Hello,

We supply hobby pilots and small survey firms, and we want our own quadcopter frame kit. It is the bare airframe, for people who fit their own motors, speed controllers, propellers and battery. Plan on 20,000 kits a year.

The motors sit 480 mm apart across the diagonal and turn 10-inch propellers. They bolt down with M3 screws in the 16 x 19 or 19 x 25 mm pattern. Each motor end must bear 26 N upward, twice the peak thrust. Standing without propellers, the frame must fit our 420 x 420 x 240 mm case and weigh no more than 500 g.

A pack of up to 0.5 kg and 16.8 V feeds four 15 A speed controllers. Customers connect it by soldered leads, an XT60 or a Deans T plug, and want the full 60 A whichever they choose. They should not have to splice a harness. They must be able to shift the pack at least 40 mm without tools to balance the craft.

Cameras of up to 1.5 kg hang on the usual mounts for two 10 mm rails at 60 mm centres, with at least 135 mm free between rails and ground. We would like the battery alone to balance the camera wherever it hangs, right out to the nose.

People fly from wet grass. At 2.8 kg all-up the frame must survive a 3 g landing, and a drifting one that puts 20 N sideways on the end of a landing foot. A broken arm must come off with hand tools while the rest stays together.

The maker is a plastics moulder with a circuit-board shop. No mould may need more than two slides, and all assembly is by hand. The packed kit should cost us no more than 14 euros from the factory.

Regards

# The design

**What the frame has to carry**

Three cases size the structure.

- In flight, 26 N acts upward at a motor seat 240 mm from the centre.
- In a landing, 2.8 kg at 3 g is 82 N, or 41 N per leg with two legs.
- In a drifting landing, 20 N acts sideways at the end of a foot.

The rails carry 15 N of camera at rest and three times that in a landing. The electrical case is 60 A in and four times 15 A out. With a 480 mm diagonal, neighbouring motors are 339 mm apart, so 254 mm propellers pass with 85 mm between them.

**A body that holds four long levers**

At an arm's outer screws, 63 mm from the centre, 26 N makes 26 x 177 = 4.6 N m. A single 1.6 mm plate, loaded over the 37 mm width of the arm's root, would see 4,600 / (37 x 1.6² / 6) = 290 MPa before any hole is cut. That is too near the strength of board laminate.

Two plates 18 mm apart turn the same moment into a push and a pull in their own planes: 4.6 N m / 19.6 mm = 235 N. I take two plates, with the arm roots as the only spacers.

The lower plate can then be the power board as well. A separate board plus a plain plate would add a part and its fixings. Both plates are 1.6 mm FR4 from the maker's own board shop. The lower one carries plus on its top and minus on its underside, in 70 µm copper. A square of that copper has 0.25 mΩ and gives off 0.9 W at 60 A.

**Arms: moulded truss or tube**

A 16 x 14 laminate tube would be the stiffer arm, lifting 26 x 177³ / (3 x 7,000 x 1,331) = 5 mm. It needs a clamp at the root and a motor mount at the tip, which makes eight mouldings instead of four, and more screws. With hand assembly and a 14 euro limit, I choose one moulding that includes root, beam and motor pad. One mould makes all four arms.

The arm is PA6-GF30. Its spine is about 7.5 mm wide and 9.5 mm deep, with 1.4 mm webs out to edge ribs. A solid spine would cool slowly and sink beside such thin webs, so it is moulded round a 5 mm phenolic laminate rod.

At the mark of the first mould pin, 138 mm from the motor, the spine's second moment is about 454 mm⁴. The stress there is 26 x 138 x 5.3 / 454 = 42 MPa, under half the strength of damp PA6-GF30.

Stiffness is the weak point. With 6 GPa and 150 mm of slender beam, the seat lifts 26 x 150³ / (3 x 3.2 x 10⁶) = 9 mm. A carbon rod of the same size would halve that, but price speaks against it.

Beyond the root the arm rises at 6.5°, and the motor pad shares that slope. This costs 0.6% of the lift. The motor holes therefore lean against the mould's line of draw, so they are drilled in a jig and need no slide.

**Legs that clear a camera and stand wide**

A one-piece moulded leg, some 165 mm high and 250 mm long, would need a large tool. Sawn tube with small moulded joints does the same job. The leg is 173 mm from plate to skid axis and splays 18°. That puts the undersides of the rails 155 mm above the ground and the skids 193 mm apart. With the mass centre at rail height the craft tips sideways at about 31°; upright legs would tip at 15°.

The leg tube is 16 x 14 mm. At the socket's mouth the landing and the drift together bend it with 41 sin 18° x 151 + 20 cos 18° x 151 = 4.8 N m, or 29 MPa. Where the 10 x 8 mm skid leaves its joint, the drift makes 20 x 101 / 58 = 35 MPa. If the landing's 41 N rests on the skid's two ends, it adds 20.5 x 101 / 58 = 36 MPa at right angles, together 50 MPa. All on one end, it adds 71 MPa, together 79 MPa. Phenolic laminate, good for about 100 MPa, bears this, and carbon tube would spend money on stiffness that the legs do not need.

The upper socket needs two slides, one for the bore and slits and one for the flange face. Slits part its mouth into jaws, and a cross bolt draws them shut on the tube. The lower tee is two identical halves from one mould. Pegs in the halves enter cross holes in the tubes, so the builder cannot set a skid crooked. Foam sleeves take the ground contact and rubber caps close the ends.

**Rails, and a battery that balances the craft**

The rails are 10 x 8 mm phenolic laminate tubes, 248 mm long, in four hangers under the lower plate. A bead in each rubber grommet grips the rail, so no clamp screw is needed. With the full camera at the nose, 31 mm ahead of the front hangers, a 3 g landing bends each rail to 22 x 31 / 58 = 12 MPa.

A battery fixed to the body could not trim anything. I strap it under a tray that slides on the same rails by four sprung clips. Between the hangers the tray moves 46 mm by hand. For a heavy camera the rails are drawn and the tray is threaded on astride the rear hangers, up to 91 mm behind the middle. There 0.5 kg x 91 mm balances 1.5 kg only 30 mm ahead of the middle, or 0.47 kg at the front edge of the plate.

**Screws and leads**

Screws that may be undone after a crash run into brass inserts, with thread locker against vibration. Hangers and tray use thread-forming screws straight into the nylon. Clamp screws have lock nuts trapped in hexagonal pockets.

Battery leads go to pads at the side of the lower plate, or a plug is soldered into its front tab. Speed controllers are tied under the arms. Signal leads run between the plates and up through windows in the top one.

**Building and repairing it**

1. Set the inserts.
2. Close each tee round its two tubes, push on sleeves and caps, then fit the socket.
3. Screw legs and hangers under the lower plate.
4. Screw the yokes to the tray, hold it between the hangers and push the rails through grommets and clips.
5. Stand the arms on the plate and fit their eight screws from below, then lay the top plate into their notches and tighten its twelve screws.

A broken arm has three screws above and two below. With those out it draws outward from between the plates, and everything else stays together. A leg tube comes out of its socket once the cross bolt is removed.

**Check against the request**

- Diagonal 480 mm, both motor patterns and 10-inch propellers: met.
- Case: met, 381 x 381 x 213 mm in 420 x 420 x 240 mm.
- Mass under 500 g: estimated at about 450 g, to be weighed.
- 26 N per arm: met by the beam, at a calculated 42 MPa; the hold of the inserts is to be tested. The 9 mm lift stays open: the arm's natural frequency with a motor on must be worked out, and if it upsets the flight control, the rod must be carbon.
- 3 g and drifting landings: the tubes see up to 79 MPa in bending; the joints and the lower plate beside the legs are to be tested. The plate is in doubt: 41 x 53 + 20 x 165 = 5.5 N m over the socket flange's 34 mm would be 380 MPa, about the strength of board laminate. Unless a fuller sum shows the load spreading wider, the plate must be thicker or the flange longer.
- Camera mounts: met for size, with 10 mm rails at 60 mm centres. The rails bear 1.5 kg at the nose with 12 MPa; the hangers are to be tested in a landing.
- 135 mm under the rails: met ahead of the tray, with 155 mm under the rails and 152 mm under the hangers. The tray and its pack hang lower, so a camera has to stay clear of them.
- 40 mm battery shift: met, 46 mm.
- Balance with any camera out to the nose: missed. The rails bear 1.5 kg there, but the pack cannot balance it. It would have to hang 1.5 x 96.5 / 0.5 = 290 mm behind the middle, too far for the case, so the buyer must answer before release: may a 1.5 kg camera stay within 30 mm ahead of the middle?
- 60 A without a harness: the side pads are meant for it, with heating to be tested. Missed at the plugs, which I limit to 30 A steady and 60 A in bursts. The controllers can hold 60 A and overheat them, so before release both must give way to a plug rated for 60 A steady and tested at it. Customers' packs would then need its mate, which the buyer must accept. The model does not have this new plug yet.
- Arm replacement: met, five screws.
- Two slides per mould and assembly by hand: met.
- Wet grass: to be tested. Nylon and phenolic laminate take up some water, and the grip of clips and grommets may change when damp. The blackened steel screws would rust and must become stainless, and the soldered pads need a coating.
- 14 euros: not costed; pieces and hand assembly have yet to be priced, and the arm mould's cycle worked out for 80,000 arms a year. One arm mould, one tee mould, laminate tube and a plate that doubles as the wiring serve it.

design.py (build123d, millimetres) builds the pieces and their assembly, and ends with product, the parts list, where each made piece names the folder of its shop programs. Its other words: bodies: what moves as one, the first standing still; joins: how the copies of a body hold; joints: a tree, each at 0 in the pose drawn; holds_by: the pair that keeps a setting, or hand, or load; flexible: thin and springy; stops: copies that meet at the end of a range; order: each copy with the way it comes from, and how far; show: about six seconds of the product at work; in_place: wound, tied or threaded where it sits; carries: the load of its use; yearly: how many are made in a year; spec: the ratings, loads, sizes and flows of such a product; tools: tool points with their payload.

FILE: design.py
"""Quadcopter frame kit, 480 mm wheelbase: truss arms, power plate, T legs, payload rails and a sliding battery tray."""

import functools
import math

from build123d import *


# Frame
WHEELBASE = 480
ARM_ANGLES = (45, 135, 225, 315)
BOARD = 1.6
PLATE_GAP = 18
DRAFT, BLEND, LEAD_IN = 1, 1.2, 0.5
M25_CLEAR, M3_CLEAR = 2.7, 3.2
NUT_POCKET, NUT_SINK = 5.1, 1.8  # across flats and depth: a push fit for M2.5 lock nuts
EAR_SCREW_L, NECK_SCREW_L, CROSS_BOLT_L = 12, 18, 25  # each runs 5 or more past its nut's seat: two threads clear of a lock nut 3.8 high
CLAMP_GRIP = 0.04  # by which a seat is under its tube once the screws have drawn it tight
PEG_PLAY, PEG_LEAD_IN = 0.1, 0.3  # of moulded pegs in their holes
PILOT, PILOT_DEPTH = 2.1, 7.5  # for 2.5 mm thread-forming screws
INSERT_L, M25_INSERT_D, M3_INSERT_D = 4, 3.5, 4  # heat-set brass inserts

# Arm: x runs out from the middle of the craft, z = 0 is the seat of the top plate
DIHEDRAL = 6.5
ROOT_END, ROOT_DEPTH, ROOT_HALF = 68, 6, 18.4
ROOT_NOSE, ROOT_NOSE_HALF, ROOT_SHOULDER = 30, 2.8, 59.5
FOOT_START, FOOT_HALF = 59.5, 13.3
ARM_SCREW_R, ARM_NOSE_SCREW_R = 63, 34
TOP_SCREWS = ((ARM_NOSE_SCREW_R, 0), (ARM_SCREW_R, 15), (ARM_SCREW_R, -15))
FOOT_SCREWS = ((ARM_SCREW_R, 10), (ARM_SCREW_R, -10))
INSERT_HOLE_DEPTH = 5
SPINE_HALF, SPINE_TOP_HALF = 3.75, 3.5
BEAM_ROWS = (  # x, half width; spine and edge above the parting; edge and keel below it; half width of the keel
    (ROOT_END, ROOT_HALF, ROOT_DEPTH + BOARD, 7.2, 0.8, PLATE_GAP - ROOT_DEPTH, FOOT_HALF),
    (78, 16.8, 6.5, 6.0, 2.0, 7.4, 11.6),
    (89, 15.1, 5.6, 4.6, 3.2, 5.8, 8.2),
    (103, 13.5, 5.3, 2.9, 3.5, 4.7, 4.6),
    (120, 12.1, 5.3, 1.4, 2.9, 4.3, 3.5),
    (140, 11.4, 5.3, 1.0, 2.2, 4.2, 3.5),
    (160, 11.3, 5.3, 1.0, 1.6, 4.2, 3.5),
    (180, 11.3, 5.3, 1.2, 1.2, 4.2, 3.5),
    (197, 11.6, 5.3, 1.4, 1.0, 4.2, 3.5),
    (210, 12.3, 5.3, 1.8, 1.2, 4.2, 3.5),
    (220, 13.9, 5.3, 2.6, 1.4, 4.2, 3.5),
    (229, 16.7, 5.3, 3.7, 1.5, 4.2, 3.5),
)
EDGE_DRAFT = 2
TRUSS_EDGE = (((69.6, 16.3), (103, 11.8), (142, 9.7)), ((142, 9.7), (180, 9.7), (218, 11.7)))  # inner face of the edge rib
TRUSS_NODES = ((78, 12.8), (102, 10.6), (123, 10.6), (142, 10.2), (161, 10.2), (180, 10.2), (199, 10.7))  # two webs leave each at 45 degrees
TRUSS_POSTS = (78, 90, 102, 113)
TRUSS_END = 210.5
WEB, WINDOW_R, WINDOW_DRAFT = 1.4, 0.6, 0.75
PAD_D, PAD_ABOVE, PAD_BELOW = 41, 3.1, 0.9
PAD_DRAFT = DIHEDRAL + DRAFT  # the leaning pad leaves the tool upright
PAD_WINDOW_D, SPOKE, SHAFT_RELIEF, HUB_WALL = 33.6, 6.2, 11, 1.2
PAD_WINDOW_BLEND = 0.4
RAMP_START, RAMP_END = 24, 17.5  # from the motor axis
MOTOR_PATTERN = ((19, 45), (16, 135), (25, 135))  # spacing and direction: the 16 x 19 and 19 x 25 M3 motor patterns
ROD_D, ROD_START, ROD_L = 5, 62, 147
ROD_PINS, ROD_PIN_D = (102, 180), 2
ROD_SADDLE_D = 3  # the pins under the rod
ROD_NESTS, ROD_NEST = ((63.6, 0), (208, 1)), (6, 3)  # cradle and stop at each end of the rod: x and depth under its axis; size
CORING_DEPTH, ROOT_CORING, ROOT_CORING_AT = 10.5, (5.2, 7.4), (64.2, 8.2)  # pockets that keep the root's walls even
FOOT_CORINGS = ((63.7, (4, 12.5)), (71, (16, 3.6)))  # x and size
NECK_CORING, NECK_ROOF, NECK_DEPTH = ((210, 1.6), (220.5, 10.5)), 12.2, 8  # pocket under the ramp

# Top plate
TOP_END, TOP_END_HALF, TOP_WAIST = 67.6, 17.3, 47
TONGUE_W, TONGUE_L, TONGUE_PLAY = 6.6, 3.6, 0.3
NOTCH_END_R, NOTCH_MOUTH_R = 1.5, 1  # the arm's notch follows the tongue, also round the radius at its root
ROOT_WINDOW = ((37.2, 3.8), (60, 15.5))  # corners on one side of the arm
ROOT_WINDOW_R, ROOT_LEDGE = 2.8, 0.8
SIDE_SLOT_X, SIDE_SLOT_BOW, SIDE_SLOT_L, SIDE_SLOT_W = 41.5, 0.8, 25, 5.6
TOP_WINDOW, TOP_WINDOW_Y = (28, 14), 14
SLOT_W = 3
CROSS_SLOT_FROM, CROSS_SLOT_TO, CROSS_SLOT_SHORT = 12.5, 36, 23
ARROW = ((0, 2), (-6, -6.5), (0, -4.2), (6, -6.5))

# Lower plate
LOWER_HALF, LOWER_SIDE = 59, 39.5
SHOULDER_X, SHOULDER_Y = 41, 70.5
TAB_HALF, FRONT_TAB, REAR_TAB = 28.5, 96.5, 101.5
LOWER_R, FRONT_TAB_R = 3, 5.5
CABLE_WINDOW, CABLE_WINDOW_Y, CABLE_WINDOW_R = (21, 13), 46.5, 3.5
LOWER_SLOTS = (  # x, y, length, width
    (0, 0, 38, SLOT_W), (-9, 0, 28, SLOT_W), (9, 0, 28, SLOT_W),
    (0, 78, 38, SLOT_W), (-17, 76.5, 41, 4), (17, 76.5, 41, 4),
)
LEAD_HOLE_X, LEAD_HOLE_D = -44.5, 12
HANGER_Y, SPARE_HANGER_Y, HANGER_SCREW_PITCH, HANGER_MID_HOLE = 65.5, 24, 14, 4
PLUG_X, PLUG_Y = 9, -73  # the plus pins of the two battery plugs; each minus pin lies one pitch nearer the tab's end
PLUG_PITCH, XT60_HOLE = 7.2, 4.5  # XT60 plug, on the right
T_PLUG_SLOTS = ((5.5, 1.4), (1.4, 4.5))  # Deans T plug, on the left: the cross blade is plus
PACK_VOLTS, ROTOR_AMPS = 16.8, 15

# Legs
SPLAY, LEG_L = 18, 173  # along the leg, from the lower plate to the skid's axis
LEG_X, LEG_Y = 43.25, 2.5
LEG_SCREW_PITCH = (24.5, 27)
LEG_D, TUBE_WALL = 16, 1
FLANGE_EDGE, FLANGE_T, FLANGE_R, FLANGE_DRAFT = 3.7, 4.3, 3, 0.75
SOCKET_D, SOCKET_L, SOCKET_RIB = 20, 22, 1.6
SOCKET_BOLT, SOCKET_BOLT_SEAT, SOCKET_PAD_D = 17.5, 10, 8.2
SOCKET_SEAT, SOCKET_SHOULDER = 4, 1
SLIT_W, SLIT_LENGTHS = 1.2, (9, 14)  # outer and inner slit, up to the ribs: they leave two jaws for the cross bolt to draw shut
SOCKET_RIB_OUTLINE = ((-14.75, -3.3), (-7, -10), (13, -10), (15.25, -3.3))
TEE_BARREL_D, TEE_BARREL_L, TEE_SOCKET_D, TEE_H, TEE_NECK = 13.5, 44, 19.5, 26, (6.2, 8.5)
TEE_SEAT, TEE_GAP = 12, 0.4
TEE_PEG_HOLE, TEE_PEG_L, TEE_PEG_Z = 3, 1.6, 19  # pegs in both seats key the tee to the leg and centre the skid
EAR_Y, EAR_Z, EAR_D, EAR_T = 12.8, 20.5, 9, 4.4
NECK_SCREW_Z, NECK_SCREW_SEAT = 7.6, 6.3
TEE_CORING, TEE_CORING_AT, TEE_CORING_DEPTH = (3.4, 4.2), (4.6, 8.3), 4
SKID_D, SKID_L = 10, 245
SLEEVE_D, GROOVES, GROOVE_PITCH, GROOVE_W, GROOVE_DEPTH = 19, 5, 15, 3, 1
CAP_D, CAP_L = 12, 9
CAP_BORE, CAP_FLOOR, SLEEVE_BORE = 9.6, 1.5, 9.2  # stretched over the skid

# Payload rails: the 10 mm x 60 mm gimbal rail standard
RAIL_D, RAIL_L, RAIL_PITCH, RAIL_DROP, RAIL_Y = 10, 248, 60, 13.5, 12
HANGER_W, HANGER_T, HANGER_RING_D, HANGER_BORE = 19.6, 7, 17.5, 13.5
HANGER_CORING, HANGER_CORING_X, HANGER_CORING_DEPTH = (1.8, 3.4), 3.4, 4.5
HANGER_PEG_H, HANGER_PEG_BORE = 1.2, 1.8  # a hollow pilot in the plate's middle hole
GROMMET_BORE, GROMMET_WAIST, GROMMET_LIP_D, GROMMET_LIP = 10, 13.55, 15.5, 1
BEAD_D, BEAD_W, BEAD_CREST = 9, 2, 0.5  # free size: a bead in the grommet's bore grips the rail, and about 80 N shifts it
PAYLOAD_Y = -30  # where the full payload hangs on the rails
PAN_D, PAN_H, PAN_R = 4.6, 1.9, 1.3  # head of the hanger screws

# Battery tray
TRAY_W, TRAY_L, TRAY_T, TRAY_R, TRAY_WAIST, TRAY_WAIST_L = 39, 100, 2, 5, 35, 54
TRAY_DROP, TRAY_Y = 24, 11  # under the rails; set behind the middle
STRAP_SLOT_X, STRAP_SLOT_L = 11.5, 44
YOKE_Y, YOKE_T, YOKE_WALL, YOKE_SCREW_X, YOKE_FOOT = 34, 8, 1.6, 15, (7, 8.6)
YOKE_STRUTS = (((0, 9), (8, 9)), ((8, 9), (25.3, 20.8)), ((8, 9), (13, 3)), ((17.6, 2), (27.6, 18.9)))  # centre lines on one side
CLIP_BORE, CLIP_WALL, CLIP_MOUTH, CLIP_MOUTH_ANGLE = 9.6, 1.3, 5, -20  # free size: the rail springs the clip open, and 20 to 50 N slides the tray
CSK_D = 5  # head of the tray screws
STRAP_W, STRAP_T = 20, 1.2

# Heights and places that follow
SKID_Z = SLEEVE_D / 2
LOWER_Z = SKID_Z + LEG_L * math.cos(math.radians(SPLAY))
SEAT_Z = LOWER_Z + BOARD + PLATE_GAP
RAIL_Z = LOWER_Z - RAIL_DROP
TRAY_Z = RAIL_Z - TRAY_DROP
LEG_TUBE_L = LEG_L - SOCKET_SEAT - TEE_SEAT
LEG_BOLT_Z = LEG_TUBE_L / 2 + SOCKET_SEAT - SOCKET_BOLT
LEG_PEG_Z = TEE_PEG_Z - TEE_SEAT - LEG_TUBE_L / 2
PLUG_ROWS = (PLUG_Y, PLUG_Y - PLUG_PITCH)
CAP_START = SKID_L / 2 + CAP_FLOOR - CAP_L
SLEEVE_L = CAP_START - TEE_BARREL_L / 2
TRAY_TRAVEL = HANGER_Y - HANGER_T / 2 - GROMMET_LIP - YOKE_Y - YOKE_T / 2
SIDES = (1, -1)
ON_BASE = (Align.CENTER, Align.CENTER, Align.MIN)
HANGING = (Align.CENTER, Align.CENTER, Align.MAX)


def slope(degrees):
    return math.tan(math.radians(degrees))


def both_sides(points):
    """A closed outline from its half on the +y side."""
    return [*points, *[(x, -y) for x, y in reversed(points)]]


def round_the_arms(points):
    """Points given along one arm, for all four."""
    return [tuple(Vector(p).rotate(Axis.Z, angle))[:2] for angle in ARM_ANGLES for p in points]


def parting_z(x):
    """Height of the arm's parting line: level under the root, then rising with the arm."""
    return -ROOT_DEPTH + max(x - ROOT_END, 0) * slope(DIHEDRAL)


def along_arm(x):
    """The arm's sloping middle plane, with its origin at x."""
    return Plane(Pos(x, 0, -ROOT_DEPTH + (x - ROOT_END) * slope(DIHEDRAL)) * Rot(0, -DIHEDRAL, 0))


PAD_PLANE = along_arm(WHEELBASE / 2 + PAD_ABOVE * math.sin(math.radians(DIHEDRAL)))
MOTOR_FACE = PAD_PLANE.offset(PAD_ABOVE)
MOTOR_HOLES = [MOTOR_FACE.location * Rot(0, 0, angle) * Pos(s * spacing / 2, 0) for spacing, angle in MOTOR_PATTERN for s in SIDES]
ROD_PLACE = along_arm(ROD_START).location * Rot(0, 90, 0)
LEG_PLANE = Plane(Rot(0, -SPLAY, 0))
HANGER_PLACES = [(sx * RAIL_PITCH / 2, sy * HANGER_Y) for sy in SIDES for sx in SIDES]
HANGER_SCREWS = [(x + s * HANGER_SCREW_PITCH / 2, y) for x, y in HANGER_PLACES for s in SIDES]
FLANGE_HOLES = [(sx * LEG_SCREW_PITCH[0] / 2, sy * LEG_SCREW_PITCH[1] / 2) for sx in SIDES for sy in SIDES]
LEG_SCREWS = [(s * LEG_X + x, LEG_Y + y) for s in SIDES for x, y in FLANGE_HOLES]
TRAY_SCREWS = [(sx * YOKE_SCREW_X, sy * YOKE_Y) for sy in SIDES for sx in SIDES]
SPARE_ROWS = [(sx * RAIL_PITCH / 2, sy * SPARE_HANGER_Y) for sy in SIDES for sx in SIDES]
LOWER_HOLES = (  # diameter, places
    (M25_CLEAR, round_the_arms(FOOT_SCREWS) + HANGER_SCREWS),
    (M25_CLEAR, [(x + s * HANGER_SCREW_PITCH / 2, y) for x, y in SPARE_ROWS for s in SIDES] + [(-RAIL_PITCH / 2, 0)]),
    (HANGER_MID_HOLE, HANGER_PLACES + SPARE_ROWS),
    (M3_CLEAR, LEG_SCREWS),
)


def root_window():
    with BuildSketch() as window:
        Polygon(*both_sides(ROOT_WINDOW)[::-1], align=None)
        fillet(window.vertices(), ROOT_WINDOW_R)
    return window.sketch


def beam_section(x, half, spine, edge_up, edge_down, keel, keel_half):
    z, lean = parting_z(x), slope(EDGE_DRAFT)
    side = [(keel_half, z - keel), (half - edge_down * lean, z - edge_down), (half, z), (half - edge_up * lean, z + edge_up), (SPINE_TOP_HALF, z + spine)]
    return Face(Wire.make_polygon([(x, y, h) for y, h in side] + [(x, -y, h) for y, h in reversed(side)]))


@functools.cache
def arm_skin():
    """Root, beam and motor pad before any opening is cut."""
    with BuildPart() as skin:
        # Root under the top plate, cut square where the beam takes over
        with BuildSketch(Plane.XY.offset(-ROOT_DEPTH)) as root:
            Polygon(*both_sides([(ROOT_NOSE, ROOT_NOSE_HALF), (ROOT_SHOULDER, ROOT_HALF), (ROOT_END + 1, ROOT_HALF)])[::-1], align=None)
            fillet(root.vertices().filter_by(lambda v: v.X < ROOT_END - 1), 3)
        extrude(amount=ROOT_DEPTH, taper=EDGE_DRAFT)
        split(bisect_by=Plane.YZ.offset(ROOT_END), keep=Keep.BOTTOM)
        # Beam
        loft([beam_section(*row) for row in BEAM_ROWS])
        # Motor pad
        across_pad = Plane(PAD_PLANE.origin, PAD_PLANE.x_dir, (0, -1, 0))
        with BuildSketch(across_pad) as rim:
            low, high = (PAD_D / 2 - h * slope(PAD_DRAFT) for h in (PAD_BELOW, PAD_ABOVE))
            Polygon((0, -PAD_BELOW), (low, -PAD_BELOW), (PAD_D / 2, 0), (high, PAD_ABOVE), (0, PAD_ABOVE), align=None)
            fillet(rim.vertices().group_by(Axis.Y)[-1].sort_by(Axis.X)[-1], 1)
        revolve(axis=Axis(PAD_PLANE.origin, PAD_PLANE.z_dir))
        # The spine ramps down to the pad on both faces
        with BuildSketch(across_pad):
            for face, ramp in ((PAD_ABOVE, 4), (-PAD_BELOW, -6)):
                corners = [(-RAMP_END, face), (PAD_D, face), (PAD_D, face + ramp), (2 * -RAMP_START + RAMP_END, face + ramp)]
                Polygon(*(corners if ramp > 0 else corners[::-1]), align=None)
        extrude(amount=PAD_D, both=True, mode=Mode.SUBTRACT)
        # Foot on the lower plate
        for z, start, half in ((-ROOT_DEPTH, FOOT_START - 0.3, ROOT_HALF), (-PLATE_GAP, FOOT_START, FOOT_HALF)):
            with BuildSketch(Plane.XY.offset(z)), Locations((start, 0)):
                Rectangle(ROOT_END - start, 2 * half, align=(Align.MIN, Align.CENTER))
        loft(ruled=True)
    return skin.part


@functools.cache
def truss_windows():
    """The openings between spine, webs and edge ribs, each widening downward."""
    (start, *_), (*_, end) = TRUSS_EDGE
    with BuildSketch() as truss:
        with BuildLine():
            for arc in TRUSS_EDGE:
                ThreePointArc(*arc)
            Polyline(end, (TRUSS_END, SPINE_HALF), (start[0], SPINE_HALF), start)
        make_face()
        with Locations(*TRUSS_NODES):
            for angle in (45, -45):
                Rectangle(30, WEB, rotation=angle, mode=Mode.SUBTRACT)
        with Locations(*[(x, 0) for x in TRUSS_POSTS]):
            Rectangle(WEB, 2 * ROOT_HALF, mode=Mode.SUBTRACT)
    with BuildPart() as windows:
        for opening in truss.faces().filter_by(lambda f: f.area > 8):
            x = opening.bounding_box().min.X
            keel = [row[5] for row in BEAM_ROWS if row[0] <= x][-1] + 1
            depth = keel + ROOT_DEPTH + 2 * BOARD
            low = opening.fillet_2d(WINDOW_R, opening.vertices()).translate((0, 0, parting_z(x) - keel))
            high = Face(low.outer_wire().offset_2d(-depth * slope(WINDOW_DRAFT))).translate((0, 0, depth))
            loft([low, high], ruled=True)
        mirror(about=Plane.XZ)
    return windows.part


@functools.cache
def pad_windows():
    with BuildPart() as windows:
        with BuildSketch(MOTOR_FACE.offset(0.5)) as sectors:
            Circle(PAD_WINDOW_D / 2)
            for angle in (45, -45):
                Rectangle(PAD_D, SPOKE, rotation=angle, mode=Mode.SUBTRACT)
            Circle(SHAFT_RELIEF / 2 + HUB_WALL, mode=Mode.SUBTRACT)
            fillet(sectors.vertices(), 1)
            Circle(SHAFT_RELIEF / 2)
        extrude(amount=-(PAD_ABOVE + PAD_BELOW + 1), taper=PAD_DRAFT)
    return windows.part


def root_corings():
    """Two pockets under the top plate, either side of the rod."""
    with BuildPart() as pockets:
        with BuildSketch(), Locations(*both_sides([ROOT_CORING_AT])):
            RectangleRounded(*ROOT_CORING, 1)
        extrude(amount=-CORING_DEPTH, taper=DRAFT)
    return pockets.part


def neck_coring():
    with BuildPart() as pocket:
        with BuildSketch(Plane.XY.offset(NECK_ROOF - NECK_DEPTH)) as mouth:
            Polygon(*both_sides(NECK_CORING)[::-1], align=None)
            fillet(mouth.vertices(), 1)
        extrude(amount=NECK_DEPTH, taper=DRAFT)
    return pocket.part


def rod_holders():
    """The steel that carries the rod in the mould: a nest under each end, which also stops it lengthwise, and a saddle under each pin."""
    with BuildPart() as holders:
        for x, drop in ROD_NESTS:
            with BuildSketch(Plane.XY.offset(along_arm(x).origin.Z - drop)), Locations((x, 0)):
                RectangleRounded(*ROD_NEST, WINDOW_R)
            extrude(amount=ROOT_DEPTH - PLATE_GAP, taper=-DRAFT)
        with Locations(*[(x, 0, parting_z(x)) for x in ROD_PINS]):
            Cylinder(ROD_SADDLE_D / 2, ROOT_DEPTH, align=HANGING)
    return holders.part


@functools.cache
def arm_body():
    """The arm before the truss windows, the neck's pocket and the motor holes are cut."""
    skin, sectors, opening, corings, holders = arm_skin(), pad_windows(), root_window(), root_corings(), rod_holders()
    with BuildPart() as arm:
        add(skin)
        add([sectors, corings], mode=Mode.SUBTRACT)
        motor_face = arm.faces().filter_by(MOTOR_FACE).sort_by_distance(MOTOR_FACE.origin)[0]
        fillet([edge for window in motor_face.inner_wires() for edge in window.edges()], PAD_WINDOW_BLEND)
        extrude(offset(opening, -ROOT_LEDGE, mode=Mode.PRIVATE), -ROOT_DEPTH, taper=DRAFT, mode=Mode.SUBTRACT)
        # Notch for the top plate's tongue
        with BuildSketch() as notch:
            side, end = TONGUE_W / 2 + TONGUE_PLAY, TOP_END + TONGUE_L + TONGUE_PLAY
            Polygon(*both_sides([(TOP_END, TONGUE_W), (ROOT_END, TONGUE_W), (ROOT_END, side), (end, side)])[::-1], align=None)
            fillet(notch.vertices().sort_by_distance((ROOT_END, 0, 0))[:2], NOTCH_MOUTH_R)
            fillet(notch.vertices().group_by(Axis.X)[-1], NOTCH_END_R)
        extrude(amount=2 * BOARD, mode=Mode.SUBTRACT)
        # Pocket in the foot and under the spine
        with BuildSketch(Plane.XY.offset(-PLATE_GAP)):
            for x, size in FOOT_CORINGS:
                with Locations((x, 0)):
                    RectangleRounded(*size, 1)
        extrude(amount=PLATE_GAP - CORING_DEPTH, taper=DRAFT, mode=Mode.SUBTRACT)
        # Holes for the inserts
        with Locations(*TOP_SCREWS):
            Cylinder(M25_INSERT_D / 2, INSERT_HOLE_DEPTH, align=HANGING, mode=Mode.SUBTRACT)
        with Locations(*[(x, y, -PLATE_GAP) for x, y in FOOT_SCREWS]):
            Cylinder(M25_INSERT_D / 2, INSERT_HOLE_DEPTH, align=ON_BASE, mode=Mode.SUBTRACT)
        # Room of the rod, and marks of the steel that holds it in the tool
        with Locations(ROD_PLACE):
            Cylinder(ROD_D / 2, ROD_L, align=ON_BASE, mode=Mode.SUBTRACT)
        with Locations(*[(x, 0, parting_z(x)) for x in ROD_PINS]):
            Cylinder(ROD_PIN_D / 2, ROOT_DEPTH, align=ON_BASE, mode=Mode.SUBTRACT)
        add(holders, mode=Mode.SUBTRACT)
    return arm.part


@functools.cache
def arm_moulding():
    body, truss, coring = arm_body(), truss_windows(), neck_coring()
    with BuildPart() as arm:
        add(body)
        add([truss, coring], mode=Mode.SUBTRACT)
    return arm.part


def make_arm():
    moulding = arm_moulding()
    with BuildPart() as arm:
        add(moulding)
        with Locations(*MOTOR_HOLES):
            Hole(M3_CLEAR / 2, PAD_ABOVE + 2 * PAD_BELOW)
    return arm.part


def make_arm_rod():
    with BuildPart() as rod:
        Cylinder(ROD_D / 2, ROD_L, align=ON_BASE)
    return rod.part


def top_plate_outline():
    """Edge, windows and slots of the top plate."""
    opening = root_window()
    corners = round_the_arms([(TOP_END, -TOP_END_HALF), (TOP_END, TOP_END_HALF)])
    with BuildSketch() as plate:
        with BuildLine():
            for k, angle in enumerate(ARM_ANGLES):
                Line(corners[2 * k], corners[2 * k + 1])
                ThreePointArc(corners[2 * k + 1], Vector(TOP_WAIST, 0).rotate(Axis.Z, angle + 45), corners[(2 * k + 2) % 8])
        make_face()
        with PolarLocations(TOP_END, 4, ARM_ANGLES[0]):
            Rectangle(2 * TONGUE_L, TONGUE_W)
        fillet(plate.vertices(), 1.4)
        with PolarLocations(0, 4, ARM_ANGLES[0]):
            add(opening, mode=Mode.SUBTRACT)
        for s in SIDES:
            ends = [(s * (SIDE_SLOT_X + SIDE_SLOT_BOW), y * SIDE_SLOT_L / 2) for y in SIDES]
            SlotArc(Edge.make_three_point_arc(ends[0], (s * SIDE_SLOT_X, 0), ends[1]), SIDE_SLOT_W, mode=Mode.SUBTRACT)
        with Locations((0, TOP_WINDOW_Y)):
            RectangleRounded(*TOP_WINDOW, CABLE_WINDOW_R, mode=Mode.SUBTRACT)
        with PolarLocations((CROSS_SLOT_FROM + CROSS_SLOT_TO) / 2, 3, 180, 270):
            SlotOverall(CROSS_SLOT_TO - CROSS_SLOT_FROM, SLOT_W, mode=Mode.SUBTRACT)
        with Locations((0, (CROSS_SLOT_SHORT + CROSS_SLOT_TO) / 2)):
            SlotOverall(CROSS_SLOT_TO - CROSS_SLOT_SHORT, SLOT_W, rotation=90, mode=Mode.SUBTRACT)
        # The arrow points to the rear
        Polygon(*ARROW, align=None, mode=Mode.SUBTRACT)
        fillet(plate.vertices().sort_by_distance((0, 0, 0))[:len(ARROW)], 0.5)
    return plate.sketch


def make_top_plate():
    outline = top_plate_outline()
    with BuildPart() as plate:
        extrude(outline, BOARD, dir=(0, 0, 1))
        with Locations(*round_the_arms(TOP_SCREWS)):
            Hole(M25_CLEAR / 2)
    return plate.part


def lower_plate_outline():
    """Edge, windows and slots of the power plate."""
    chamfer_end = LOWER_SIDE + LOWER_HALF - SHOULDER_X
    side = [(TAB_HALF, SHOULDER_Y), (SHOULDER_X, SHOULDER_Y), (SHOULDER_X, chamfer_end), (LOWER_HALF, LOWER_SIDE)]
    right = [(TAB_HALF, -FRONT_TAB), *[(x, -y) for x, y in side], *reversed(side), (TAB_HALF, REAR_TAB)]
    with BuildSketch() as plate:
        Polygon(*right, *[(-x, y) for x, y in reversed(right)], align=None)
        fillet(plate.vertices().sort_by(Axis.Y)[2:], LOWER_R)
        fillet(plate.vertices().sort_by(Axis.Y)[:2], FRONT_TAB_R)
        with Locations((0, CABLE_WINDOW_Y), (0, -CABLE_WINDOW_Y)):
            RectangleRounded(*CABLE_WINDOW, CABLE_WINDOW_R, mode=Mode.SUBTRACT)
        for x, y, length, width in LOWER_SLOTS:
            with Locations((x, y)):
                SlotOverall(length, width, rotation=90, mode=Mode.SUBTRACT)
        with Locations((LEAD_HOLE_X, 0)):
            Circle(LEAD_HOLE_D / 2, mode=Mode.SUBTRACT)
    return plate.sketch


def make_lower_plate():
    outline = lower_plate_outline()
    with BuildPart() as plate:
        extrude(outline, BOARD, dir=(0, 0, 1))
        for diameter, places in LOWER_HOLES:
            with Locations(*places):
                Hole(diameter / 2)
        # Plated holes and slots for a battery plug, XT60 or Deans T
        with BuildSketch():
            for y, slot in zip(PLUG_ROWS, T_PLUG_SLOTS):
                with Locations((PLUG_X, y)):
                    Circle(XT60_HOLE / 2)
                with Locations((-PLUG_X, y)):
                    SlotOverall(max(slot), min(slot), rotation=0 if slot[0] > slot[1] else 90)
        extrude(amount=BOARD, mode=Mode.SUBTRACT)
    return plate.part


def socket_slits():
    """Two round-ended slits in the plane of the ribs, widening toward the socket's mouth."""
    with BuildPart() as slits:
        for s, length in zip(SIDES, SLIT_LENGTHS):
            root, mouth = length - SOCKET_L, -SOCKET_L - 1
            flare = SLIT_W / 2 + (root - mouth) * slope(DRAFT / 2)
            with BuildSketch(Plane((0, 0, 0), LEG_PLANE.z_dir, s * LEG_PLANE.x_dir)) as slit:
                Polygon(*both_sides([(root, SLIT_W / 2), (mouth, flare)]), align=None)
                fillet(slit.vertices().group_by(Axis.X)[-1], 0.5)
            extrude(amount=SOCKET_D / 2 + 1)
    return slits.part


def make_leg_socket():
    """Origin in the middle of the face that lies under the lower plate; the leg leans toward +x."""
    width, length = (pitch + 2 * FLANGE_EDGE for pitch in LEG_SCREW_PITCH)
    slits = socket_slits()
    with BuildPart() as socket:
        # One half of flange and boss, drafted from the parting at y = 0
        with BuildSketch(Plane.XZ):
            Rectangle(width, 2 * FLANGE_T)
        extrude(amount=length / 2, taper=FLANGE_DRAFT)
        with Locations(LEG_PLANE.offset(-SOCKET_L)):
            Cylinder(SOCKET_D / 2, SOCKET_L + 1, align=ON_BASE)
        split(bisect_by=Plane.XY, keep=Keep.BOTTOM)
        split(bisect_by=Plane.XZ)
        fillet(socket.faces().filter_by(GeomType.CYLINDER).edges().sort_by(Axis.Z)[-1], BLEND)
        fillet(socket.faces().sort_by(Axis.Y)[0].edges().sort_by(SortBy.LENGTH)[:2], FLANGE_R)
        mirror(about=Plane.XZ)
        with BuildSketch(Plane.XZ):
            Polygon(*SOCKET_RIB_OUTLINE, align=None)
        extrude(amount=SOCKET_RIB / 2, both=True)
        # Pads and nut pockets of the cross bolt
        bolt = LEG_PLANE.offset(-SOCKET_BOLT).origin
        for s in SIDES:
            across = Plane(bolt, LEG_PLANE.x_dir, (0, s, 0))
            with BuildSketch(across.offset(LEG_D / 2)):
                Circle(SOCKET_PAD_D / 2)
            extrude(amount=SOCKET_BOLT_SEAT + NUT_SINK - LEG_D / 2, taper=DRAFT)
            with BuildSketch(across.offset(SOCKET_BOLT_SEAT)):
                RegularPolygon(NUT_POCKET / 2, 6, major_radius=False)
            extrude(amount=NUT_SINK, mode=Mode.SUBTRACT)
        with Locations(Pos(bolt) * Rot(90, 0, 0)):
            Cylinder(M25_CLEAR / 2, 2 * SOCKET_D, mode=Mode.SUBTRACT)
        # Bore with a lead-in, and a shoulder for the tube's end
        bore = (LEG_D - CLAMP_GRIP) / 2
        throat = bore - SOCKET_SHOULDER
        with BuildSketch(Plane((0, 0, 0), LEG_PLANE.x_dir, (0, -1, 0))):
            Polygon((0, -SOCKET_L), (bore + LEAD_IN, -SOCKET_L), (bore, LEAD_IN - SOCKET_L), (bore, -SOCKET_SEAT), (throat, -SOCKET_SEAT),
                    (throat - 2 * SOCKET_SEAT * slope(DRAFT), SOCKET_SEAT), (0, SOCKET_SEAT), align=None)
        revolve(axis=Axis((0, 0, 0), LEG_PLANE.z_dir), mode=Mode.SUBTRACT)
        add(slits, mode=Mode.SUBTRACT)
        # Holes for the inserts
        with Locations(*FLANGE_HOLES):
            CounterSinkHole(M3_INSERT_D / 2, M3_INSERT_D / 2 + PEG_LEAD_IN, FLANGE_T, 90)
    return socket.part


def tube(diameter, length):
    with BuildPart() as part:
        with BuildSketch():
            Circle(diameter / 2)
            Circle(diameter / 2 - TUBE_WALL, mode=Mode.SUBTRACT)
        extrude(amount=length / 2, both=True)
    return part.part


def make_leg_tube():
    stock = tube(LEG_D, LEG_TUBE_L)
    with BuildPart() as leg:
        add(stock)
        with Locations(Pos(0, 0, LEG_BOLT_Z) * Rot(90, 0, 0)):
            Cylinder(M25_CLEAR / 2, SOCKET_D, mode=Mode.SUBTRACT)
        with Locations(Pos(0, 0, LEG_PEG_Z) * Rot(0, 90, 0)):
            Cylinder(TEE_PEG_HOLE / 2, SOCKET_D, mode=Mode.SUBTRACT)
    return leg.part


def make_skid_tube():
    stock = tube(SKID_D, SKID_L)
    with BuildPart() as skid:
        add(stock)
        Cylinder(TEE_PEG_HOLE / 2, TEE_BARREL_D, rotation=(0, 90, 0), mode=Mode.SUBTRACT)
    return skid.part


def make_rail():
    return tube(RAIL_D, RAIL_L)


def make_tee_half():
    """Origin on the skid's axis, the leg along +z; two of these face each other across x = 0."""
    split_face = Plane.YZ.offset(TEE_GAP / 2)
    with BuildPart() as tee:
        Cylinder(TEE_BARREL_D / 2, TEE_BARREL_L, rotation=(90, 0, 0))
        with BuildSketch():
            Ellipse(*TEE_NECK)
        with BuildSketch(Plane.XY.offset(TEE_SEAT + 1)) as collar:
            Circle(TEE_SOCKET_D / 2)
        loft(ruled=True)
        fillet(tee.edges(Select.NEW), BLEND)
        extrude(collar.sketch, TEE_H - TEE_SEAT - 1)
        split(bisect_by=split_face)
        # Draft on the three mouths
        with BuildSketch(split_face), Locations((0, -TEE_BARREL_D)):
            Rectangle(TEE_BARREL_L, TEE_H + TEE_BARREL_D, align=(Align.CENTER, Align.MIN))
        extrude(amount=TEE_SOCKET_D, taper=DRAFT, mode=Mode.INTERSECT)
        with BuildSketch(split_face), Locations((0, EAR_Z)):
            SlotCenterToCenter(2 * EAR_Y, EAR_D)
        extrude(amount=EAR_T - TEE_GAP / 2, taper=2 * DRAFT)
        fillet(tee.edges().filter_by(Axis.Z).filter_by(lambda e: math.isclose(e.center().X, EAR_T)), BLEND)
        # Seats of the two tubes, as the screws draw them tight
        Cylinder((SKID_D - CLAMP_GRIP) / 2, 2 * TEE_BARREL_L, rotation=(90, 0, 0), mode=Mode.SUBTRACT)
        seat = (LEG_D - CLAMP_GRIP) / 2
        with BuildSketch(Plane.XZ):
            Polygon((0, TEE_SEAT), (seat, TEE_SEAT), (seat, TEE_H - LEAD_IN), (seat + LEAD_IN, TEE_H), (0, TEE_H), align=None)
        revolve(axis=Axis.Z, mode=Mode.SUBTRACT)
        # A peg in each seat enters the tube's cross hole
        for diameter, z in ((SKID_D, 0), (LEG_D, TEE_PEG_Z)):
            tip = Plane.YZ.offset(diameter / 2 - TEE_PEG_L)
            with BuildSketch(tip), Locations((0, z)):
                Circle((TEE_PEG_HOLE - PEG_PLAY) / 2)
            extrude(amount=TEE_PEG_L + LEAD_IN)
            chamfer(tee.edges(Select.LAST).sort_by(Axis.X)[0], PEG_LEAD_IN)
        # The neck is cored beside its screw
        with BuildSketch(split_face), Locations(*[(s * TEE_CORING_AT[0], TEE_CORING_AT[1]) for s in SIDES]):
            RectangleRounded(*TEE_CORING, 1)
        extrude(amount=TEE_CORING_DEPTH, taper=2 * DRAFT, mode=Mode.SUBTRACT)
        # Screw holes; one ear and the neck trap a nut
        with BuildSketch(Plane.YZ), Locations((EAR_Y, EAR_Z), (-EAR_Y, EAR_Z), (0, NECK_SCREW_Z)):
            Circle(M25_CLEAR / 2)
        extrude(amount=TEE_SOCKET_D, mode=Mode.SUBTRACT)
        for x, y, z, turn in ((EAR_T - NUT_SINK, EAR_Y, EAR_Z, 30), (NECK_SCREW_SEAT, 0, NECK_SCREW_Z, 0)):
            with BuildSketch(Plane.YZ.offset(x)), Locations((y, z)):
                RegularPolygon(NUT_POCKET / 2, 6, major_radius=False, rotation=turn)
            extrude(amount=2 * NUT_SINK, mode=Mode.SUBTRACT)
    return tee.part


def make_skid_sleeve():
    with BuildPart() as sleeve:
        with BuildSketch(Plane.XZ) as section:
            with Locations((SLEEVE_BORE / 2, 0)):
                Rectangle((SLEEVE_D - SLEEVE_BORE) / 2, SLEEVE_L, align=(Align.MIN, Align.CENTER))
            fillet(section.vertices().group_by(Axis.X)[-1], 1)
            with Locations((SLEEVE_D / 2, 0)), GridLocations(0, GROOVE_PITCH, 1, GROOVES):
                Trapezoid(GROOVE_W, GROOVE_DEPTH, 60, rotation=90, align=(Align.CENTER, Align.MIN), mode=Mode.SUBTRACT)
        revolve(axis=Axis.Z)
    return sleeve.part


def make_skid_cap():
    with BuildPart() as cap:
        Cylinder(CAP_D / 2, CAP_L, align=ON_BASE)
        fillet(cap.edges().group_by(Axis.Z)[-1], 1)
        Cylinder(CAP_BORE / 2, CAP_L - CAP_FLOOR, align=ON_BASE, mode=Mode.SUBTRACT)
        chamfer(cap.edges().group_by(Axis.Z)[0].sort_by(SortBy.RADIUS)[0], 0.4)
    return cap.part


def make_hanger():
    """Origin on the rail's axis, which runs along y."""
    with BuildPart() as hanger:
        with BuildSketch(Plane.XZ):
            Circle(HANGER_RING_D / 2)
            Polygon((HANGER_RING_D / 2, 0), (HANGER_W / 2 + 0.1, RAIL_DROP + 1), (-HANGER_W / 2 - 0.1, RAIL_DROP + 1), (-HANGER_RING_D / 2, 0), align=None)
        extrude(amount=HANGER_T / 2, both=True, taper=DRAFT)
        split(bisect_by=Plane.XY.offset(RAIL_DROP), keep=Keep.BOTTOM)
        with BuildSketch(Plane.XZ):
            Circle(HANGER_BORE / 2)
        extrude(amount=HANGER_T / 2, both=True, taper=-DRAFT, mode=Mode.SUBTRACT)
        with Locations(*[(s * HANGER_SCREW_PITCH / 2, 0, RAIL_DROP) for s in SIDES]):
            CounterSinkHole(PILOT / 2, M25_CLEAR / 2, PILOT_DEPTH, 90)
        # Pilot for the plate's middle hole
        with Locations((0, 0, RAIL_DROP)):
            Cylinder((HANGER_MID_HOLE - PEG_PLAY) / 2, HANGER_PEG_H, align=ON_BASE)
        chamfer(hanger.edges().sort_by(Axis.Z)[-1], PEG_LEAD_IN)
        # Cored from above, through the pilot and beside it
        with BuildSketch(Plane.XY.offset(RAIL_DROP + HANGER_PEG_H)):
            Circle(HANGER_PEG_BORE / 2)
            with GridLocations(2 * HANGER_CORING_X, 0, 2, 1):
                RectangleRounded(*HANGER_CORING, 0.6)
        extrude(amount=-HANGER_PEG_H - HANGER_CORING_DEPTH, taper=DRAFT, mode=Mode.SUBTRACT)
    return hanger.part


def make_grommet():
    half = HANGER_T / 2 + GROMMET_LIP
    mouth = GROMMET_BORE / 2 + (half - BEAD_W / 2) * slope(2 * DRAFT)
    with BuildPart() as grommet:
        with BuildSketch(Plane.XZ) as section:
            # A bead grips the rail; the bore flares from it both ways, which leaves it room to spread
            Polygon(*both_sides([(GROMMET_LIP_D / 2, half), (mouth, half), (GROMMET_BORE / 2, BEAD_W / 2), (BEAD_D / 2, BEAD_CREST / 2)]), align=None)
            chamfer(section.vertices().group_by(Axis.X)[-2], LEAD_IN)
            fillet(section.vertices().group_by(Axis.X)[-1], 0.5)
            with Locations((GROMMET_WAIST / 2, 0)):
                Rectangle(GROMMET_LIP_D, HANGER_T, align=(Align.MIN, Align.CENTER), mode=Mode.SUBTRACT)
        revolve(axis=Axis.Z)
    return grommet.part


def tray_outline():
    step = (TRAY_W - TRAY_WAIST) / 2
    with BuildSketch() as tray:
        RectangleRounded(TRAY_W, TRAY_L, TRAY_R)
        with PolarLocations(TRAY_W / 2, 2):
            Trapezoid(TRAY_WAIST_L, step, 30, rotation=90, align=(Align.CENTER, Align.MIN), mode=Mode.SUBTRACT)
        fillet(tray.vertices().filter_by(lambda v: abs(v.Y) < TRAY_WAIST_L / 2 + 0.1), 4)
    return tray.sketch


def make_battery_tray():
    """z = 0 is the face that the yokes stand on."""
    outline = tray_outline()
    with BuildPart() as tray:
        extrude(outline, TRAY_T, dir=(0, 0, -1))
        with BuildSketch(), GridLocations(2 * STRAP_SLOT_X, 0, 2, 1):
            SlotOverall(STRAP_SLOT_L, SLOT_W, rotation=90)
        extrude(amount=-TRAY_T, mode=Mode.SUBTRACT)
        with Locations(*[Pos(x, y, -TRAY_T) * Rot(180, 0, 0) for x, y in TRAY_SCREWS]):
            CounterSinkHole(M25_CLEAR / 2, CSK_D / 2, TRAY_T, 90)
    return tray.part


def make_tray_yoke():
    """Origin in the middle of the face that stands on the tray."""
    clip, (foot_w, foot_h) = Vector(RAIL_PITCH / 2, TRAY_DROP), YOKE_FOOT
    with BuildPart() as yoke:
        with BuildSketch(Plane.XZ):
            for a, b in YOKE_STRUTS:
                SlotCenterPoint((Vector(a) + Vector(b)) / 2, b, YOKE_WALL)
            with Locations((YOKE_SCREW_X, -1)):
                Rectangle(foot_w, foot_h + 1, align=(Align.CENTER, Align.MIN))
            with Locations(clip):
                Circle(CLIP_BORE / 2 + CLIP_WALL)
            mirror(about=Plane.YZ)
        extrude(amount=YOKE_T / 2, both=True, taper=DRAFT)
        split(bisect_by=Plane.XY)
        # C-clips, sprung on the rails
        with BuildSketch(Plane.XZ):
            with Locations(clip):
                Circle(CLIP_BORE / 2)
                Rectangle(CLIP_BORE, CLIP_MOUTH, rotation=CLIP_MOUTH_ANGLE, align=(Align.MIN, Align.CENTER))
            mirror(about=Plane.YZ)
        extrude(amount=YOKE_T / 2, both=True, mode=Mode.SUBTRACT)
        mouths = yoke.edges().filter_by(GeomType.CIRCLE).filter_by(lambda e: math.isclose(e.radius, CLIP_BORE / 2) and abs(e.center().Y) > 1)
        chamfer(mouths, LEAD_IN)
        with Locations(*[Pos(s * YOKE_SCREW_X, 0) * Rot(180, 0, 0) for s in SIDES]):
            CounterSinkHole(PILOT / 2, M25_CLEAR / 2, PILOT_DEPTH, 90)
    return yoke.part


def make_battery_strap():
    # One turn round the empty tray; the length that goes round the pack is left off
    inside = 2 * STRAP_SLOT_X - SLOT_W
    with BuildPart() as strap:
        with BuildSketch(Plane.XZ), Locations((0, -TRAY_T / 2)):
            RectangleRounded(inside + 2 * STRAP_T, TRAY_T + 2 * STRAP_T, STRAP_T)
            Rectangle(inside, TRAY_T, mode=Mode.SUBTRACT)
        extrude(amount=STRAP_W / 2, both=True)
    return strap.part


def make_cap_screw(d, length):
    head, key = {2.5: (4.5, 2), 3: (5.5, 2.5)}[d]
    with BuildPart() as screw:
        Cylinder(head / 2, d, align=ON_BASE)
        chamfer(screw.edges().group_by(Axis.Z)[-1], 0.2)
        Cylinder(d / 2, length, align=HANGING)
        chamfer(screw.edges().group_by(Axis.Z)[0], 0.3)
        with BuildSketch(Plane.XY.offset(d)):
            RegularPolygon(key / 2, 6, major_radius=False)
        extrude(amount=-0.55 * d, mode=Mode.SUBTRACT)
    return screw.part


def make_pan_screw(d, length):
    with BuildPart() as screw:
        Cylinder(PAN_D / 2, PAN_H, align=ON_BASE)
        fillet(screw.edges().group_by(Axis.Z)[-1], PAN_R)
        Cylinder(d / 2, length, align=HANGING)
        chamfer(screw.edges().group_by(Axis.Z)[0], 0.3)
        # Cross recess, size 1
        for plane in (Plane.XZ, Plane.YZ):
            with BuildSketch(plane):
                Polygon((-1.4, PAN_H), (-0.4, 0.4), (0.4, 0.4), (1.4, PAN_H), align=None)
            extrude(amount=0.3, both=True, mode=Mode.SUBTRACT)
    return screw.part


def make_tray_screw(d, length):
    with BuildPart() as screw:
        Cone(d / 2, CSK_D / 2, (CSK_D - d) / 2, align=HANGING)
        Cylinder(d / 2, length, align=HANGING)
        with BuildSketch():
            RegularPolygon(0.75, 6, major_radius=False)
        extrude(amount=-1.1, mode=Mode.SUBTRACT)
    return screw.part


def make_nut():
    """M2.5, with its nylon locking ring."""
    with BuildPart() as nut:
        with BuildSketch():
            RegularPolygon(2.5, 6, major_radius=False)
        extrude(amount=2)
        Cylinder(2.35, 2.75, align=ON_BASE)
        chamfer(nut.edges().group_by(Axis.Z)[-1], 0.35)
        Hole(1.25)
    return nut.part


def make_insert(d, outside):
    with BuildPart() as insert:
        Cylinder(outside / 2, INSERT_L, align=HANGING)
        Hole(d / 2)
    return insert.part

# Places of the sub-assemblies
ARMS = [Pos(0, 0, SEAT_Z) * Rot(0, 0, angle) for angle in ARM_ANGLES]
SOCKETS = [Pos(s * LEG_X, LEG_Y, LOWER_Z) * Rot(0, 0, 90 - 90 * s) for s in SIDES]
LEGS = [socket * LEG_PLANE.location for socket in SOCKETS]
TEES = [leg * Pos(0, 0, -LEG_L) for leg in LEGS]
TEE_HALVES = [tee * Rot(0, 0, turn) for tee in TEES for turn in (0, 180)]
SKID_ENDS = [tee * Rot(s * 90, 0, 0) for tee in TEES for s in SIDES]
HANGERS = [Pos(x, y, RAIL_Z) for x, y in HANGER_PLACES]
TRAY = Pos(0, TRAY_Y, TRAY_Z)
FLIP, ALONG_X, ALONG_Y = Rot(180, 0, 0), Rot(0, 90, 0), Rot(-90, 0, 0)

if __name__ == "__main__":
    arm, rod, socket, leg_tube, tee_half = make_arm(), make_arm_rod(), make_leg_socket(), make_leg_tube(), make_tee_half()
    skid_tube, sleeve, cap, rail = make_skid_tube(), make_skid_sleeve(), make_skid_cap(), make_rail()
    hanger, grommet, yoke, nut = make_hanger(), make_grommet(), make_tray_yoke(), make_nut()
    arm_insert, socket_insert = make_insert(2.5, M25_INSERT_D), make_insert(3, M3_INSERT_D)
    arm_screw, ear_screw, neck_screw, cross_bolt = (make_cap_screw(2.5, length) for length in (6, EAR_SCREW_L, NECK_SCREW_L, CROSS_BOLT_L))
    leg_screw, hanger_screw, tray_screw = make_cap_screw(3, 6), make_pan_screw(2.5, 8), make_tray_screw(2.5, 8)
    assembly = Compound(children=[
        Pos(0, 0, LOWER_Z) * make_lower_plate(),  # Lower plate-1
        Pos(0, 0, SEAT_Z) * make_top_plate(),  # Top plate-1
        *[at * arm for at in ARMS],  # Arm
        *[at * ROD_PLACE * rod for at in ARMS],  # Arm rod
        *[at * Pos(x, y) * arm_insert for at in ARMS for x, y in TOP_SCREWS],  # Arm insert
        *[at * Pos(x, y, -PLATE_GAP) * FLIP * arm_insert for at in ARMS for x, y in FOOT_SCREWS],  # Arm insert
        *[at * Pos(x, y, BOARD) * arm_screw for at in ARMS for x, y in TOP_SCREWS],  # Arm screw
        *[at * Pos(x, y, -PLATE_GAP - BOARD) * FLIP * arm_screw for at in ARMS for x, y in FOOT_SCREWS],  # Arm screw
        *[at * socket for at in SOCKETS],  # Leg socket
        *[Pos(x, y, LOWER_Z) * socket_insert for x, y in LEG_SCREWS],  # Socket insert
        *[Pos(x, y, LOWER_Z + BOARD) * leg_screw for x, y in LEG_SCREWS],  # Leg screw
        *[at * Pos(0, 0, -SOCKET_SEAT - LEG_TUBE_L / 2) * leg_tube for at in LEGS],  # Leg tube
        *[at * Pos(0, SOCKET_BOLT_SEAT, -SOCKET_BOLT) * ALONG_Y * cross_bolt for at in LEGS],  # Cross bolt
        *[at * tee_half for at in TEE_HALVES],  # Tee half
        *[at * Pos(EAR_T, -EAR_Y, EAR_Z) * ALONG_X * ear_screw for at in TEE_HALVES],  # Ear screw
        *[at * Pos(NECK_SCREW_SEAT, 0, NECK_SCREW_Z) * ALONG_X * neck_screw for at in TEE_HALVES[1::2]],  # Neck screw
        *[at * Pos(EAR_T - NUT_SINK, EAR_Y, EAR_Z) * ALONG_X * nut for at in TEE_HALVES],  # Nut
        *[at * Pos(NECK_SCREW_SEAT, 0, NECK_SCREW_Z) * ALONG_X * Rot(0, 0, 30) * nut for at in TEE_HALVES[::2]],  # Nut
        *[at * Pos(0, -SOCKET_BOLT_SEAT, -SOCKET_BOLT) * Rot(90, 0, 0) * nut for at in LEGS],  # Nut
        *[at * ALONG_Y * skid_tube for at in TEES],  # Skid tube
        *[at * Pos(0, 0, CAP_START - SLEEVE_L / 2) * sleeve for at in SKID_ENDS],  # Skid sleeve
        *[at * Pos(0, 0, CAP_START) * cap for at in SKID_ENDS],  # Skid cap
        *[at * hanger for at in HANGERS],  # Hanger
        *[at * ALONG_Y * grommet for at in HANGERS],  # Grommet
        *[Pos(x, y, LOWER_Z + BOARD) * hanger_screw for x, y in HANGER_SCREWS],  # Hanger screw
        *[Pos(s * RAIL_PITCH / 2, RAIL_Y, RAIL_Z) * ALONG_Y * rail for s in SIDES],  # Rail
        TRAY * make_battery_tray(),  # Battery tray-1
        *[TRAY * Pos(0, s * YOKE_Y) * yoke for s in SIDES],  # Tray yoke
        *[TRAY * Pos(x, y, -TRAY_T) * FLIP * tray_screw for x, y in TRAY_SCREWS],  # Tray screw
        TRAY * make_battery_strap(),  # Battery strap-1
    ])


def copies(name, *numbers):
    return [f"{name}-{n}" for n in numbers]


def way(place, direction):
    """A direction of a placed sub-assembly, in the product's frame."""
    return list((place * Pos(direction)).position - place.position)


def put(names, direction, travel=30):
    return {"put": names, "from": direction, "travel": travel}


UP, DOWN = [0, 0, 1], [0, 0, -1]


def arm_steps(n):
    return {"group": f"arm {n}", "steps": [
        {"put": [f"Arm rod-{n}"]},
        put([f"Arm-{n}"], UP),  # moulded round the rod
        put(copies("Arm insert", 3 * n - 2, 3 * n - 1, 3 * n), UP),
        put(copies("Arm insert", 11 + 2 * n, 12 + 2 * n), DOWN),
    ]}


def leg_steps(n):
    at, a, b = TEES[n - 1], 2 * n - 1, 2 * n
    outward, inward, fore, aft = (way(at, d) for d in ((1, 0, 0), (-1, 0, 0), (0, -1, 0), (0, 1, 0)))
    return [
        {"group": f"socket {n}", "steps": [{"put": [f"Leg socket-{n}"]}, put(copies("Socket insert", *range(4 * n - 3, 4 * n + 1)), UP)]},
        {"group": f"leg {n}", "steps": [
            {"put": [f"Tee half-{a}"]},
            put([f"Skid tube-{n}", f"Leg tube-{n}"], inward),
            put([f"Tee half-{b}"], inward),
            put(copies("Nut", a, 4 + n), outward),
            put([f"Ear screw-{b}", f"Neck screw-{n}"], inward),
            put([f"Nut-{b}"], inward),
            put([f"Ear screw-{a}"], outward),
            put([f"Skid sleeve-{a}"], fore, 110), put([f"Skid cap-{a}"], fore),
            put([f"Skid sleeve-{b}"], aft, 110), put([f"Skid cap-{b}"], aft),
            put([f"@socket {n}"], way(at, (0, 0, 1))),
            put([f"Nut-{6 + n}"], fore),
            put([f"Cross bolt-{n}"], aft, 40),
        ]},
    ]


def hanger_steps(n):
    return {"group": f"hanger {n}", "steps": [{"put": [f"Hanger-{n}"]}, put([f"Grommet-{n}"], [0, 1, 0], 15)]}


def made(folder, material, finish):
    return {"folder": folder, "material": material, "finish": finish}


def thread_former(name, start):
    return {"bought": name, "material": "bolt steel 23MnB4", "finish": "zinc steel", "grams": 0.5,
            "threads": [{"male": True, "d": 2.5, "pitch": -1.1, "from": [0, 0, start], "to": [0, 0, -8]}]}


NYLON = "PA6-GF30"
RUBBER = "rubber EPDM"
CARBON = "phenolic laminate"
GLASS_EPOXY = "phenolic laminate"
BLACK = "#1c1c1e plastic"
MOTOR_SEATS = [list((at * MOTOR_FACE.location).position) for at in ARMS]

# Supply: the buyer's 3S or 4S pack (16.8 V, 60 A) reaches the lower plate by leads on the side pads (J1), or by an XT60 (J6) or
# Deans T plug (J7) soldered into the front tab, and feeds the four speed controllers (J2 to J5, 15 A each). The kit has no motors,
# cables or sensors, and no fuse or switch: the craft is made dead by unplugging the pack.
# Balance: between the hangers the tray trims the pack by 23 each way. For a camera the rails are drawn and the tray is threaded on
# astride the rear hangers, 40 to 91 behind the middle; there it balances 0.47 kg under the front tab, or the full 1.5 kg at PAYLOAD_Y.
product = {
    "name": "Quadcopter frame kit, 480 mm wheelbase",
    "yearly": 20000,
    "pieces": {
        "Lower plate": made("lower_plate", "FR4", BLACK),
        "Top plate": made("top_plate", "FR4", BLACK),  # no circuit
        "Arm": made("arm", NYLON, BLACK),
        "Arm rod": made("arm_rod", CARBON, BLACK),
        "Leg socket": made("leg_socket", NYLON, BLACK),
        "Leg tube": made("leg_tube", CARBON, "#2a2a2d plastic"),
        "Tee half": made("tee_half", NYLON, BLACK),
        "Skid tube": made("skid_tube", CARBON, "#2a2a2d plastic"),
        "Skid sleeve": made("skid_sleeve", "foam", "black rubber"),
        "Skid cap": made("skid_cap", RUBBER, "black rubber"),
        "Hanger": made("hanger", NYLON, BLACK),
        "Grommet": made("grommet", RUBBER, "black rubber"),
        "Rail": made("rail", CARBON, "#2a2a2d plastic"),
        "Battery tray": made("battery_tray", GLASS_EPOXY, BLACK),
        "Tray yoke": {**made("tray_yoke", NYLON, BLACK), "flexible": True},  # only its two clips spring
        "Battery strap": {"bought": "hook-and-loop battery strap 20 x 250", "material": "fabric", "finish": "black fabric", "grams": 3, "flexible": True},
        "Arm insert": {"bought": "INSERT M2.5x4"},
        "Socket insert": {"bought": "INSERT M3x4"},
        "Arm screw": {"bought": "ISO4762 M2.5x6", "finish": "stainless steel"},  # set with thread locker
        # The three clamp screws are tightened to 0.25 N m, about 400 N
        "Ear screw": {"bought": f"ISO4762 M2.5x{EAR_SCREW_L}", "finish": "stainless steel"},
        "Neck screw": {"bought": f"ISO4762 M2.5x{NECK_SCREW_L}", "finish": "blackened steel"},
        "Cross bolt": {"bought": f"ISO4762 M2.5x{CROSS_BOLT_L}", "finish": "blackened steel"},  # draws the socket's jaws onto the leg, and pins it
        "Leg screw": {"bought": "ISO4762 M3x6", "finish": "blackened steel"},  # ends with the flange; set with thread locker
        "Nut": {"bought": "ISO10511 M2.5"},  # this size is sold in the DIN 985 pattern, up to 3.8 high
        "Hanger screw": thread_former("thread-forming cross-recess pan head screw for plastics 2.5 x 8", 0),
        "Tray screw": thread_former("thread-forming countersunk socket screw for plastics 2.5 x 8", -1.25),
    },
    "bodies": {
        "frame": ["Lower plate-1"],
        "tray": ["Battery tray-1", "Battery strap-1", *copies("Tray yoke", 1, 2), *copies("Tray screw", 1, 2, 3, 4)],
    },
    "joins": [
        *[[f"Arm-{n}", f"Arm rod-{n}", "overmould"] for n in (1, 2, 3, 4)],
        # The knurled inserts are melted in with a hot tip
        *[[f"Arm insert-{k + 1}", f"Arm-{k // 3 + 1}", "press"] for k in range(12)],
        *[[f"Arm insert-{k + 13}", f"Arm-{k // 2 + 1}", "press"] for k in range(8)],
        *[[f"Socket insert-{k + 1}", f"Leg socket-{k // 4 + 1}", "press"] for k in range(8)],
        *[[f"Leg socket-{n}", f"Leg tube-{n}", "clamp"] for n in (1, 2)],
        # Sleeves and caps are stretched on
        *[[f"{name}-{k + 1}", f"Skid tube-{k // 2 + 1}", "press"] for k in range(4) for name in ("Skid sleeve", "Skid cap")],
        ["Battery strap-1", "Battery tray-1", "tie"],  # it closes on itself by hook and loop
        # Each grommet is buttoned into its hanger and squeezed by the rail, which a hand still shifts
        *[[f"Grommet-{k + 1}", other, "press"] for k in range(4) for other in (f"Hanger-{k + 1}", f"Rail-{k % 2 + 1}")],
    ],
    "joints": [{"name": "tray", "type": "slide", "on": "frame", "moves": "tray", "at": [RAIL_PITCH / 2, TRAY_Y, RAIL_Z], "axis": [0, 1, 0],
                "range": [-TRAY_TRAVEL - TRAY_Y, TRAY_TRAVEL - TRAY_Y], "holds_by": ["Tray yoke-1", "Rail-1"]}],
    "stops": [{"joint": "tray", "at": TRAY_TRAVEL - TRAY_Y, "between": ["Tray yoke-1", "Grommet-1"]},
              {"joint": "tray", "at": -TRAY_TRAVEL - TRAY_Y, "between": ["Tray yoke-2", "Grommet-3"]}],
    "tools": [{"on": "Battery tray-1", "at": [0, TRAY_Y, TRAY_Z - TRAY_T], "payload_kg": 0.5},
              {"on": "Rail-1", "at": [0, PAYLOAD_Y, RAIL_Z], "payload_kg": 1.5}],  # a camera mount, shared by both rails
    "order": [
        *leg_steps(1), *leg_steps(2),
        *[hanger_steps(n) for n in (1, 2, 3, 4)],
        {"group": "tray", "steps": [
            {"put": ["Battery tray-1"]},
            put(copies("Tray yoke", 1, 2), UP),
            put(copies("Tray screw", 1, 2, 3, 4), DOWN),
            {"put": ["Battery strap-1"], "in_place": "threaded"},
        ]},
        *[arm_steps(n) for n in (1, 2, 3, 4)],
        {"put": ["Lower plate-1"]},
        *[put([f"@leg {n}"], DOWN) for n in (1, 2)],
        put(copies("Leg screw", *range(1, 9)), UP),
        *[step for n in (1, 2, 3, 4) for step in (put([f"@hanger {n}"], DOWN), put(copies("Hanger screw", 2 * n - 1, 2 * n), UP))],
        # One hand holds the tray between the hangers while the other pushes each rail through grommets and clips
        put(["@tray"], DOWN, 60),
        *[put([f"Rail-{n}"], [0, 1, 0], RAIL_L) for n in (1, 2)],
        *[step for n in (1, 2, 3, 4) for step in (put([f"@arm {n}"], UP), put(copies("Arm screw", 11 + 2 * n, 12 + 2 * n), DOWN))],
        put(["Top plate-1"], UP),
        put(copies("Arm screw", *range(1, 13)), UP),
    ],
    "show": [
        {"move": {"tray": -TRAY_TRAVEL - TRAY_Y}, "seconds": 2},
        {"move": {"tray": TRAY_TRAVEL - TRAY_Y}, "seconds": 2.5},
        {"move": {"tray": 0}, "seconds": 1.5},
    ],
    "carries": [{"on": ["Battery tray-1"], "newtons": 5}, {"on": copies("Rail", 1, 2), "newtons": 15}],
    "spec": {
        "grams": 450,
        "size": [383, 385, None],
        "volts": PACK_VOLTS,
        "loads": [{"on": "Arm-1", "newtons": 26, "way": UP, "at": MOTOR_SEATS[0]},  # twice a rotor's peak thrust
                  {"on": "Top plate-1", "newtons": 82, "way": DOWN},  # 2.8 kg landing at 3 g, put on one plate
                  {"on": "Tee half-1", "newtons": 41, "way": UP},  # one leg's share of that landing
                  {"on": "Skid tube-1", "newtons": 20, "way": [1, 0, 0], "at": list((SKID_ENDS[0] * Pos(0, 0, CAP_START)).position)},  # a drifting landing
                  *[{"on": f"Rail-{n}", "newtons": 7.5, "way": DOWN, "at": [s * RAIL_PITCH / 2, -FRONT_TAB, RAIL_Z]}  # the full payload at the nose
                    for n, s in zip((1, 2), SIDES)]],
    },
}
